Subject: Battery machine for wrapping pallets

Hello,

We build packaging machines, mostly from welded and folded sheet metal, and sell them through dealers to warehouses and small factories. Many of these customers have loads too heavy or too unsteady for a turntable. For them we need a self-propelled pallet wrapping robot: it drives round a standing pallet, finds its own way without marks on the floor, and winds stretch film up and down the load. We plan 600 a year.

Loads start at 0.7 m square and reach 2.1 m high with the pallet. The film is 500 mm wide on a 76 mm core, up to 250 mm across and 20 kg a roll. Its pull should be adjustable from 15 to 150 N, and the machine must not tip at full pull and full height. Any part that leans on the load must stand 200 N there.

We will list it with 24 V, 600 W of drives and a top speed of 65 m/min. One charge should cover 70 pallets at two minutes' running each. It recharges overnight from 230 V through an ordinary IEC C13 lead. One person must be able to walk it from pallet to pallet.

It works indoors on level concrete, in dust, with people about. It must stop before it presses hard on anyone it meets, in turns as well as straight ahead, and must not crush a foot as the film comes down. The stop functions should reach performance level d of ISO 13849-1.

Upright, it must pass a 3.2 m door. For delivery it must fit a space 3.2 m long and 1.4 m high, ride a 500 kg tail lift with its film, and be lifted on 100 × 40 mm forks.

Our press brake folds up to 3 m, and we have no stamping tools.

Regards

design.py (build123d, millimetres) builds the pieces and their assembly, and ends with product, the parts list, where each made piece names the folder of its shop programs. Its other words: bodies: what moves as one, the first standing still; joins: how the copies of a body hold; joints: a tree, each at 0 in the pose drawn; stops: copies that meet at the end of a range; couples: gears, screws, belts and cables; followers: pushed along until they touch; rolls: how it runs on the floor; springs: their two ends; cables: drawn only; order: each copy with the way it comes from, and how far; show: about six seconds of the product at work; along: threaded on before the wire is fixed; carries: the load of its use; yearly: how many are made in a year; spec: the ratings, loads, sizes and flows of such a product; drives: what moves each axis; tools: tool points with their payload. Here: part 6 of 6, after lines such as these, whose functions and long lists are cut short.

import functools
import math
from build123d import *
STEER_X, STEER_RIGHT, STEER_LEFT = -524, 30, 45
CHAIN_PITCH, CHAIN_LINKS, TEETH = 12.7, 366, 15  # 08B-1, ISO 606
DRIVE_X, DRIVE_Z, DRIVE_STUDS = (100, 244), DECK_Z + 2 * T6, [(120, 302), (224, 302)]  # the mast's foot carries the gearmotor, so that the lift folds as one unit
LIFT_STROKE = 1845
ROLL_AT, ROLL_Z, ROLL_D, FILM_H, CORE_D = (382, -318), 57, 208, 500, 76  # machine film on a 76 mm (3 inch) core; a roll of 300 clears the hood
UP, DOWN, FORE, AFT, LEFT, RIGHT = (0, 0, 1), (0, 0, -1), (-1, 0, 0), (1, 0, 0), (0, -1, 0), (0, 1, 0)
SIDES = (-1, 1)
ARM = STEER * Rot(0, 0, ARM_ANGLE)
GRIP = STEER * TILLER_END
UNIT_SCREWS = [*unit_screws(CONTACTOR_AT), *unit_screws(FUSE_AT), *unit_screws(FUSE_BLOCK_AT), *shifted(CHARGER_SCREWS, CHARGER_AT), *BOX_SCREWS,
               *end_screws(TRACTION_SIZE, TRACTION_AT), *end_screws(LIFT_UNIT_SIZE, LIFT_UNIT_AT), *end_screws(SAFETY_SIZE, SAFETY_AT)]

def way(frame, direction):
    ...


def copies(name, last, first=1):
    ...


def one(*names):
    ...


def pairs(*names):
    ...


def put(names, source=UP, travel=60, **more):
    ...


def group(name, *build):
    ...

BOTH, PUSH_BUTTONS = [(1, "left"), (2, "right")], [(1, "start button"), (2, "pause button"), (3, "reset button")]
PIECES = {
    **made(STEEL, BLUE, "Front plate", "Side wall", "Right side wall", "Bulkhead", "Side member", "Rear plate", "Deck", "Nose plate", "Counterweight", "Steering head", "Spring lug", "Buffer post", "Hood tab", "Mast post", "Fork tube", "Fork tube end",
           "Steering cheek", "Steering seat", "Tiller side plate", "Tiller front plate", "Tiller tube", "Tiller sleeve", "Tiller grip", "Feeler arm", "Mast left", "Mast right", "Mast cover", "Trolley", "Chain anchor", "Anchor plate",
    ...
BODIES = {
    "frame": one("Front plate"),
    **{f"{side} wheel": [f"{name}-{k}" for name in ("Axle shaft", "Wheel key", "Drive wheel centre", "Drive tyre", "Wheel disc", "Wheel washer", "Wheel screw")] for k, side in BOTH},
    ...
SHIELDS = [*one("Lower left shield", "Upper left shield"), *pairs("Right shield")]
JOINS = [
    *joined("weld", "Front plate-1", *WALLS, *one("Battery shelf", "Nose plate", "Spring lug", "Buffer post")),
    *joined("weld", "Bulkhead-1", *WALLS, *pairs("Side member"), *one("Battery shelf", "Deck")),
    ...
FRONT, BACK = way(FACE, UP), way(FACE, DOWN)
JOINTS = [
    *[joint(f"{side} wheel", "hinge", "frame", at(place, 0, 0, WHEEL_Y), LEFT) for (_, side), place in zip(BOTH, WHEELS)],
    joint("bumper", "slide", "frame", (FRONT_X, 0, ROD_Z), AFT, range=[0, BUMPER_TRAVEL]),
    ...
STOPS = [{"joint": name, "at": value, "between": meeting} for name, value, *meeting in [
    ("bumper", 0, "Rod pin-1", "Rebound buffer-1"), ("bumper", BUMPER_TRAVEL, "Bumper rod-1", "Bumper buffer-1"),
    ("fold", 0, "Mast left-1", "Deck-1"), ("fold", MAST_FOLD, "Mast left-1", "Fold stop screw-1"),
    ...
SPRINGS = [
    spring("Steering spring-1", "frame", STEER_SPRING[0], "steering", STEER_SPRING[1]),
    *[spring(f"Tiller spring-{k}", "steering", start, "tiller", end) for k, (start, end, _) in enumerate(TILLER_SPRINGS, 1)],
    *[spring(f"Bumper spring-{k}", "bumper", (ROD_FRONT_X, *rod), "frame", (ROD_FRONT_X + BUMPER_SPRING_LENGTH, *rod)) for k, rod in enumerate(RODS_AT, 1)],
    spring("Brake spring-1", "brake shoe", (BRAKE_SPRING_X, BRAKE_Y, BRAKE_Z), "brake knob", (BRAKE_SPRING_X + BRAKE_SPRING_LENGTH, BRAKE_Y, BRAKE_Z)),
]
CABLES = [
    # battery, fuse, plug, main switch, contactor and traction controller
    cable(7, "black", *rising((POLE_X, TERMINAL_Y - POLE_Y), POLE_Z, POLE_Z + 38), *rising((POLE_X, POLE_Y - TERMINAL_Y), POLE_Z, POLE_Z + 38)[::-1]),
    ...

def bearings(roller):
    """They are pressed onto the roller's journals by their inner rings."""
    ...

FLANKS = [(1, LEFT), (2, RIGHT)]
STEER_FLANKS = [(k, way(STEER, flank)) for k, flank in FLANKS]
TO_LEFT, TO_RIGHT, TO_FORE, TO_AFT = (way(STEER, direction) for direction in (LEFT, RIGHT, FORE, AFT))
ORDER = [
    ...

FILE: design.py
    group("panel", {"put": ["Panel housing-1"]}, put(pairs("Upper panel post", "Lower panel post"), RIGHT, 70), put(one("Display overlay", "Button plate"), FRONT), put(copies("Display board standoff", 4), BACK),
          put([*copies("Push button body", 3), *copies("Push button cap", 3), *one("Stop button body", "Stop button head")], FRONT, 30), put(copies("Button nut", 4), BACK), put([*copies("Push button contacts", 3), "Stop button contacts-1"], BACK),
          group("display", {"put": ["Display board-1"]}, put("Display-1", FRONT), put(one("Encoder", "Encoder shaft"), FRONT)), put("@display", BACK), put(copies("Display board screw", 4), BACK), put("Jog wheel-1", FRONT)),
    group("trolley", {"put": ["Trolley-1"]}, put("Chain anchor-1", FORE), put("Anchor plate-1", FORE), {"put": ["Trolley gland-1"], "path": [(-10, 0, 0), (0, 0, 130)]}, {"put": ["Cable tie-1"], "in_place": "tied"},
          put("Loop end-2", FORE), put(copies("Loop end screw", 4, 3), FORE, 30), put(copies("Slider", 4), FORE), put(copies("Slider sleeve", 8), FORE, 30), put(copies("Slider screw", 8), AFT, 30)),
    group("mast head", {"put": ["Mast head-1"]}, put("Lift buffer-2", DOWN), put("Head grommet-1", UP, 15), put("Fall arrester-1", DOWN), put(pairs("Arrester screw"), UP, 25),
          group("idler", {"put": ["Idler hanger-1"]}, put(pairs("Tension screw"), DOWN, 70), put("Idler spacer-1", RIGHT), put(one("Idler sprocket", "Idler inner ring"), RIGHT), put("Idler bolt-1", RIGHT, 70), put("Idler nut-1", LEFT)),
          put("@idler", DOWN), put(pairs("Tension nut"), UP, 30)),

    group("trough", {"put": ["Cable trough-1"]}, put("Loop end-1", AFT, 70), put(pairs("Loop end screw"), AFT, 30), put(pairs("Loop end nut"), FORE, 15)),
    *[group(f"tie {k}", {"put": [f"Mast tie-{k}"]}, put(f"Cover nut-{k}", AFT, 10)) for k in range(1, 6)],
    *[group(shield, {"put": [shield]}, put(copies("Shield nut", 3 * k + 3, 3 * k + 1), FORE, 10),
            *[step for n, sensor, bracket, face, tail in sensors for step in (put(bracket, FORE), put(copies("Sensor bracket screw", 2 * n, 2 * n - 1), AFT, 15), put(sensor, tail), put(f"Lift sensor nut-{n + 3}", tail, 40), put(f"Lift sensor nut-{n}", face, 25))])
      for k, (shield, sensors) in enumerate(zip(SHIELDS, ([(1, *one("Pulse sensor", "Sensor bracket"), RIGHT, LEFT), (2, "Lift sensor-1", "Limit bracket-1", AFT, FORE)], [(3, "Lift sensor-2", "Limit bracket-2", AFT, FORE)], [], [])))],
    group("right half", {"put": ["Mast right-1"]}, put([*copies("Mast stud", 14, 8), *copies("Foot stud", 4, 3)], RIGHT, 25), put([*copies("Mast post nut", 4, 3), *pairs("Isolator nut")], LEFT, 10),
          *[put(f"@{shield}", LEFT) for shield in SHIELDS[2:]], put(copies("Shield screw", 12, 7), AFT, 15)),
    group("cap", {"put": ["Mast cap-1"]}, put(one("Beacon base", "Beacon lens")), put("Beacon nut-1", DOWN)),
    group("mast", {"put": ["Mast left-1"]}, put([*copies("Mast stud", 7), *pairs("Foot stud")], LEFT, 25), put([*pairs("Mast post nut"), *copies("Panel nut", 4)], RIGHT, 10), put("Panel grommet-1", LEFT, 15),
          *[put(f"@tie {k}", RIGHT) for k in range(1, 6)], put("@mast head", RIGHT), put([*copies("Bundle clip", 4), "Cable clip-1"], RIGHT, 20),
          put(copies("Mast nut", 7), RIGHT, 20), {"put": [f"@{SHIELDS[1]}"], "path": [(0, 0, -130), (0, 260, 0)]},
          put(f"@{SHIELDS[0]}", RIGHT, 260), put(copies("Shield screw", 6), AFT, 15), {"put": ["@lift drive"], "path": [(0, 20, 0), (0, 0, -40), (0, 240, 0)]}, {"put": pairs("Foot nut"), "path": [(0, 50, 0), (-200, 0, 0)]},
          {"put": ["@trough"], "path": [(30, 0, 0), (0, 60, 0)]}, put("@trolley", RIGHT), put("@right half", RIGHT, 250),
          *[{"put": [f"Foot nut-{k}"], "path": [(0, -13, 0), (85 - x, 0, 0), (0, -110, 0), (-120, 0, 0)]} for k, (x, _) in zip((4, 3), DRIVE_STUDS[::-1])],
          {"put": copies("Cable clip", 4, 2), "path": [(0, -20, 0), (-20, 0, 0), (0, -90, 0), (0, 0, 60), (-100, 0, 0)]},
          {"put": ["Mast nut-14"], "path": [(0, -20, 0), (-120, 0, 0), (0, -90, 0), (-120, 0, 0)]}, {"put": ["Mast nut-13"], "path": [(0, -110, 0), (-120, 0, 0)]},
          {"put": copies("Mast nut", 12, 8), "path": [(0, -20, 0), (-30, 0, 0), (0, -90, 0), (0, 0, 60), (-90, 0, 0)]},
          put(one("Isolator", "Isolator knob"), RIGHT, 70), put(pairs("Isolator screw"), RIGHT, 15),
          {"put": ["Lift chain-1"], "in_place": "wound"}, *[{"put": [f"Chain lug-{k}"], "path": [(0, 3 * s, 0), (0, 0, 40), (-200, 0, 0)]} for k, s in enumerate(SIDES, 1)],
          {"put": copies("Chain lug screw", 4), "path": [(-15, 0, 0), (0, 0, 45), (-215, 0, 0)]}, put(pairs("Tension lock nut"), UP, 30),
          put("Rope eye-1", FORE), put("Rope eye screw-1", FORE, 15), put("Mast cover-1", FORE), put(copies("Cover screw", 5), FORE, 15),
          put("@panel", LEFT), put(pairs("Upper panel screw", "Lower panel screw"), LEFT, 65), put(copies("Cap spacer", 3)), put("@cap"), put(copies("Cap screw", 3), UP, 15)),
    put("@mast", UP, 500), put(pairs("Mast shim"), AFT, 240),
    *[put(f"{name}-{k}", flank, 28) for k, flank in FLANKS for name in ("Hinge bush", "Hinge screw", "Fold stop washer", "Fold stop screw", "Mast bolt")],
    put(one("Lift controller", "Safety unit"), UP, 80), {"put": copies("Deck screw", len(UNIT_SCREWS), len(UNIT_SCREWS) - 3), "path": [(0, 0, 100), (220, 0, 0)]},

    group("carriage frame", {"put": ["Carriage bottom plate-1"]}, put("Carriage upright-1"), put("Spindle-1"), put("Spindle bolt-1", DOWN, 30), put("Frame stay-1"), put("Stay screw-1", DOWN, 25), put(pairs("Upright clip"), AFT), put(pairs("Upright clip screw"), AFT, 15),
          put(pairs("Guard bush")), put(copies("Guard bush screw", 8), UP, 70), put(pairs("Guard pin"), UP, 110), put(pairs("Guard stop pin"), AFT, 25), put("Guard plate-1", DOWN), put("Guard pad-1", DOWN, 20), put(pairs("Guard screw"), DOWN, 20),
          put(one("Guard switch", "Guard switch plunger"), AFT), put(pairs("Guard switch screw"), AFT, 45)),
    put("@carriage frame", AFT), put(copies("Carriage bolt", 4), AFT, 20),
    group("brake roller", {"put": ["Brake roller tube-1"]}, put("Brake roller foot-1", DOWN), put("Brake roller head-1"), put("Brake roller sleeve-1", UP, 600), *bearings(1)),
    *[group(f"idler roller {k}", {"put": [f"Idler roller-{k}"]}, *bearings(k + 1)) for k in (1, 2)],
    {"put": ["@brake roller"], "path": [(0, 0, 8), (20, 0, 0), (0, 0, 20), (0, 200, 0)]}, *[put(f"@idler roller {k}", UP, 30) for k in (1, 2)],
    group("brake head", {"put": ["Carriage top plate-1"]}, put("Knob post-1"), put(pairs("Release stop screw"), UP, 15),
          group("release", {"put": ["Release shaft-1"]}, put("Release cam-1", UP, 70), put(one("Release cam pin", "Release stop pin"), LEFT, 35)),
          put("@release"), put("Release spring-1", DOWN), put("Release washer-1", DOWN), put("Release screw-1", DOWN, 15),
          group("photocell", {"put": ["Photocell bracket-1"]}, put("Photocell nut-2", RIGHT), put("Photocell-1", RIGHT), put("Photocell nut-1", LEFT, 30)), put("@photocell"), put(pairs("Photocell bracket screw"), UP, 15)),
    put("@brake head", UP, 70), put([*pairs("Top plate bolt", "Top plate dowel"), "Stay screw-2"], UP, 25), put("Brake drum-1"), put("Drum pin-1", FORE, 35),
    group("shoe", {"put": ["Brake shoe-1"]}, put("Brake lining-1", FORE), put("Spring guide-1", AFT, 15), put("Brake spring-1", AFT), put("Spring cup-1", AFT)),
    put("Shoe spacer-1"), put("@shoe"), put("Shoe pivot-1"), put("Shoe pivot nut-1", DOWN, 15),
    put("Brake knob-1", AFT), put(copies("Brake cover spacer", 4)), put("Brake cover-1", UP, 110), put(copies("Brake cover screw", 4), UP, 15), put("Blanking plug-1", UP, 15),
    put("Release lever-1"), put("Release lever pin-1", LEFT, 35),
    put("Lower core plug-1", UP, 490), put("Upper core plug-1", UP, 70), put("Spindle washer-1"), put("Spindle screw-1", UP, 20),

    put(pairs("Battery pad", "Battery side pad"), UP, 140), put(pairs("Battery"), UP, 230), put("Battery rod-1", UP, 20), put("Battery nut-2", DOWN, 15), put("Battery clamp-1"), put("Battery nut-1"), put(copies("Terminal cap", 4), UP, 15),
    *[group(f"{side} foot", {"put": [f"Hood foot-{k}"]}, put(copies("Hood nut", 2 * k, 2 * k - 1), UP, 10)) for k, side in BOTH],
    group("hood", {"put": ["Hood-1"]}, put(one("Left nose lens", "Right nose lens"), AFT), put("@left foot", RIGHT), put("@right foot", LEFT)),
    {"put": ["@hood"], "path": [(0, 0, 220), (-300, 0, 0)]}, put(copies("Hood screw", 4), DOWN, 15),

    group("tiller", {"put": ["Tiller tube-1"]}, *[put(f"Tiller grip-{k}", flank) for k, flank in STEER_FLANKS], put(copies("Tiller sleeve", 3), TO_FORE),
          put("Tiller cap-1", way(GRIP, UP)), put("Tiller cap screw-1", way(GRIP, AFT), 15), put("Tiller bung-1", DOWN, 20), put(pairs("Travel button"), way(GRIP, UP)),
          group("tiller foot", {"put": ["Tiller front plate-1"]}, *[put(f"Tiller side plate-{k}", flank) for k, flank in STEER_FLANKS]),
          put("@tiller foot", TO_FORE, 120), put(copies("Tiller bolt", 3), TO_FORE, 70), put(copies("Tiller nut", 3), TO_AFT, 20)),
    put("@tiller", TO_FORE, 100), put("Tiller pivot-1", TO_LEFT, 90), put("Tiller spring sleeve-1", TO_LEFT), put("Tiller spring sleeve-2", DOWN, 30), put("Tiller stop pin-1", TO_LEFT, 110), put(pairs("Pivot nut"), TO_RIGHT, 20),
    put("Tiller spring-1", TO_LEFT, 20), put("Tiller spring-2", DOWN, 20),
    put(one("Front wheel centre", "Front tyre"), TO_LEFT, 62), put("Front wheel washer-1", TO_LEFT, 20), put("Front wheel screw-1", TO_LEFT, 30),
    group("feeler", {"put": ["Feeler pin-1"]}, put(one("Feeler rim", "Feeler tyre"), DOWN, 100), put("Feeler washer-1", DOWN), put("Feeler screw-1", DOWN, 20), put("Feeler collar-1", UP, 200), put("Collar set screw-1", way(ARM, AFT), 15)),
    put("@feeler", DOWN, 160), put("Feeler collar-2", UP, 140), put("Collar set screw-2", way(ARM, AFT), 15),
    put(one("Film core", "Film roll"), UP, 500),
]

product = {
    "name": "Self-propelled pallet wrapping robot",
    "yearly": 600,
    "pieces": PIECES,
    "bodies": BODIES,
    "joins": JOINS,
    "joints": JOINTS,
    "stops": STOPS,
    "springs": SPRINGS,
    "couples": [{"follows": "lift sprocket", "drive": "lift", "ratio": 360 / (TEETH * CHAIN_PITCH), "between": ["Lift sprocket-1", "Chain lug-1"], "belt": "Lift chain-1"},
                {"follows": "top sprocket", "drive": "lift sprocket", "between": ["Idler sprocket-1", "Lift sprocket-1"], "belt": "Lift chain-1"}],
    "followers": [*[{"joint": f"{side} bumper switch", "between": [f"Bumper switch plunger-{k}", f"Bumper rod-{k}"], "toward": -1} for k, side in BOTH],
                  {"joint": "guard switch", "between": one("Guard switch plunger", "Guard pin"), "toward": -1},
                  {"joint": "brake shoe", "between": ["Brake shoe-1", "Release cam-1"], "toward": -1}],
    "rolls": {"along": FORE, "wheels": [[f"{side} wheel", f"Drive tyre-{k}"] for k, side in BOTH]},
    # One motor drives both wheels through the differential: 1.19 N m x 40 x 0.85, shared; 65 m/min. Lift: 0.8 N m x 100 x 0.45 on the sprocket; 4.6 m/min.
    "drives": [*[{"joint": f"{side} wheel", "by": ["Transaxle case-1", f"Axle shaft-{k}"], "rated": 20, "peak": 43, "speed": 414, "brake": True, "with": f"{other} wheel"} for (k, side), (_, other) in zip(BOTH, BOTH[::-1])],
               {"joint": "lift", "by": ["Lift gearmotor-1", "Lift shaft-1"], "rated": 1170, "peak": 2300, "speed": 76}],
    "tools": [{"on": "Spindle-1", "at": (*ROLL_AT, ROLL_Z + FILM_H / 2), "payload_kg": 20}],
    # Supply rails
    #   24 V drives: two 12 V 110 Ah blocks in series, 50 A fuse, disconnect plug, main switch, contactor; 31 A steady, 65 A for seconds, on 10 mm2 leads.
    #   24 V control: from behind the main switch, through the fuse block, 5 A, to the power board and on to the safety unit. 5 V logic: converter on the power board, 9 to 72 V in, 0.5 A, behind a surge clamp; the rail reaches 29.4 V on charge.
    #   230 V 2.3 A: inlet, fused 4 A, to charger only; the earth pin has its own wire and screw on the deck. The charger gives 12 A through the fuse block, 15 A, ahead of the main switch; its interlock contact bars a start.
    # Drivers
    #   Traction motor and its spring brake: traction controller, limited to 45 A, two 6 mm2 leads and a two-core cable. It holds the speed by the motor's voltage and current, and cuts out on a stall or a flat battery.
    #   Lift motor: lift controller, limited to 20 A, fused 25 A, two 2.5 mm2 leads; the worm holds the load. Both limit sensors go to this controller, and a broken core stops it.
    #   The power board gives both controllers their speed and direction, and feeds the beacon. Each controller runs in a direction only while the safety unit enables that direction.
    # Stop circuit
    #   Stop button, both bumper switches, guard switch and freewheel switch go to the safety unit with two channels each, the safety edge on an 8k2 loop.
    #   It takes all four enables (ahead, slow astern, up, down) from the controllers, which brake at once, drops the spring brake, and opens the contactor. Only the reset button closes it again.
    #   With bumper or edge pushed in, a reset gives back slow astern alone, while that button on the tiller is held. With the guard pushed up it gives back up alone, and the power board raises the carriage.
    #   The freewheel knob lifts the spring brake without power; the switch on the brake's lever then bars every start.
    # Inputs of the power board
    #   Pulse sensor: mast socket: carriage socket, through terminals of the safety unit. Travel buttons: tiller socket, and on to the safety unit. Ready, bumper, guard and freewheel: safety socket.
    #   A gyro on the board counts the laps, one to each 360 degrees of heading, whatever the load's size.
    #   Display, jog encoder, push buttons and sounder: display board, over the panel's link.
    "cables": CABLES,
    "order": ORDER,
    "show": [{"move": {"tiller": 50}, "seconds": 0.5}, {"move": {"tiller": 0, "steering": STEER_RIGHT}, "seconds": 0.7}, {"light": True, "seconds": 0.3},
             {"move": {"roll": 900, "lift": LIFT_STROKE, "left front wheel": 515, "right front wheel": 515, "feeler wheel": -320, "film roll": 500, "brake roller": -1350, "entry roller": 4640, "exit roller": 4640}, "seconds": 2.5, "steady": True},
             {"move": {"roll": 1700, "lift": 0, "steering": 0, "left front wheel": 975, "right front wheel": 975, "feeler wheel": -610, "film roll": 940, "brake roller": -2560, "entry roller": 8760, "exit roller": 8760}, "seconds": 2.5, "steady": True}],
    "carries": [{"on": ["Lower core plug-1"], "newtons": 200}],
    "spec": {"grams": 398500, "size": [None, None, 2823], "volts": 24, "watts": 600, "loads": [{"on": "Feeler tyre-1", "newtons": 200, "way": LEFT}]},
}
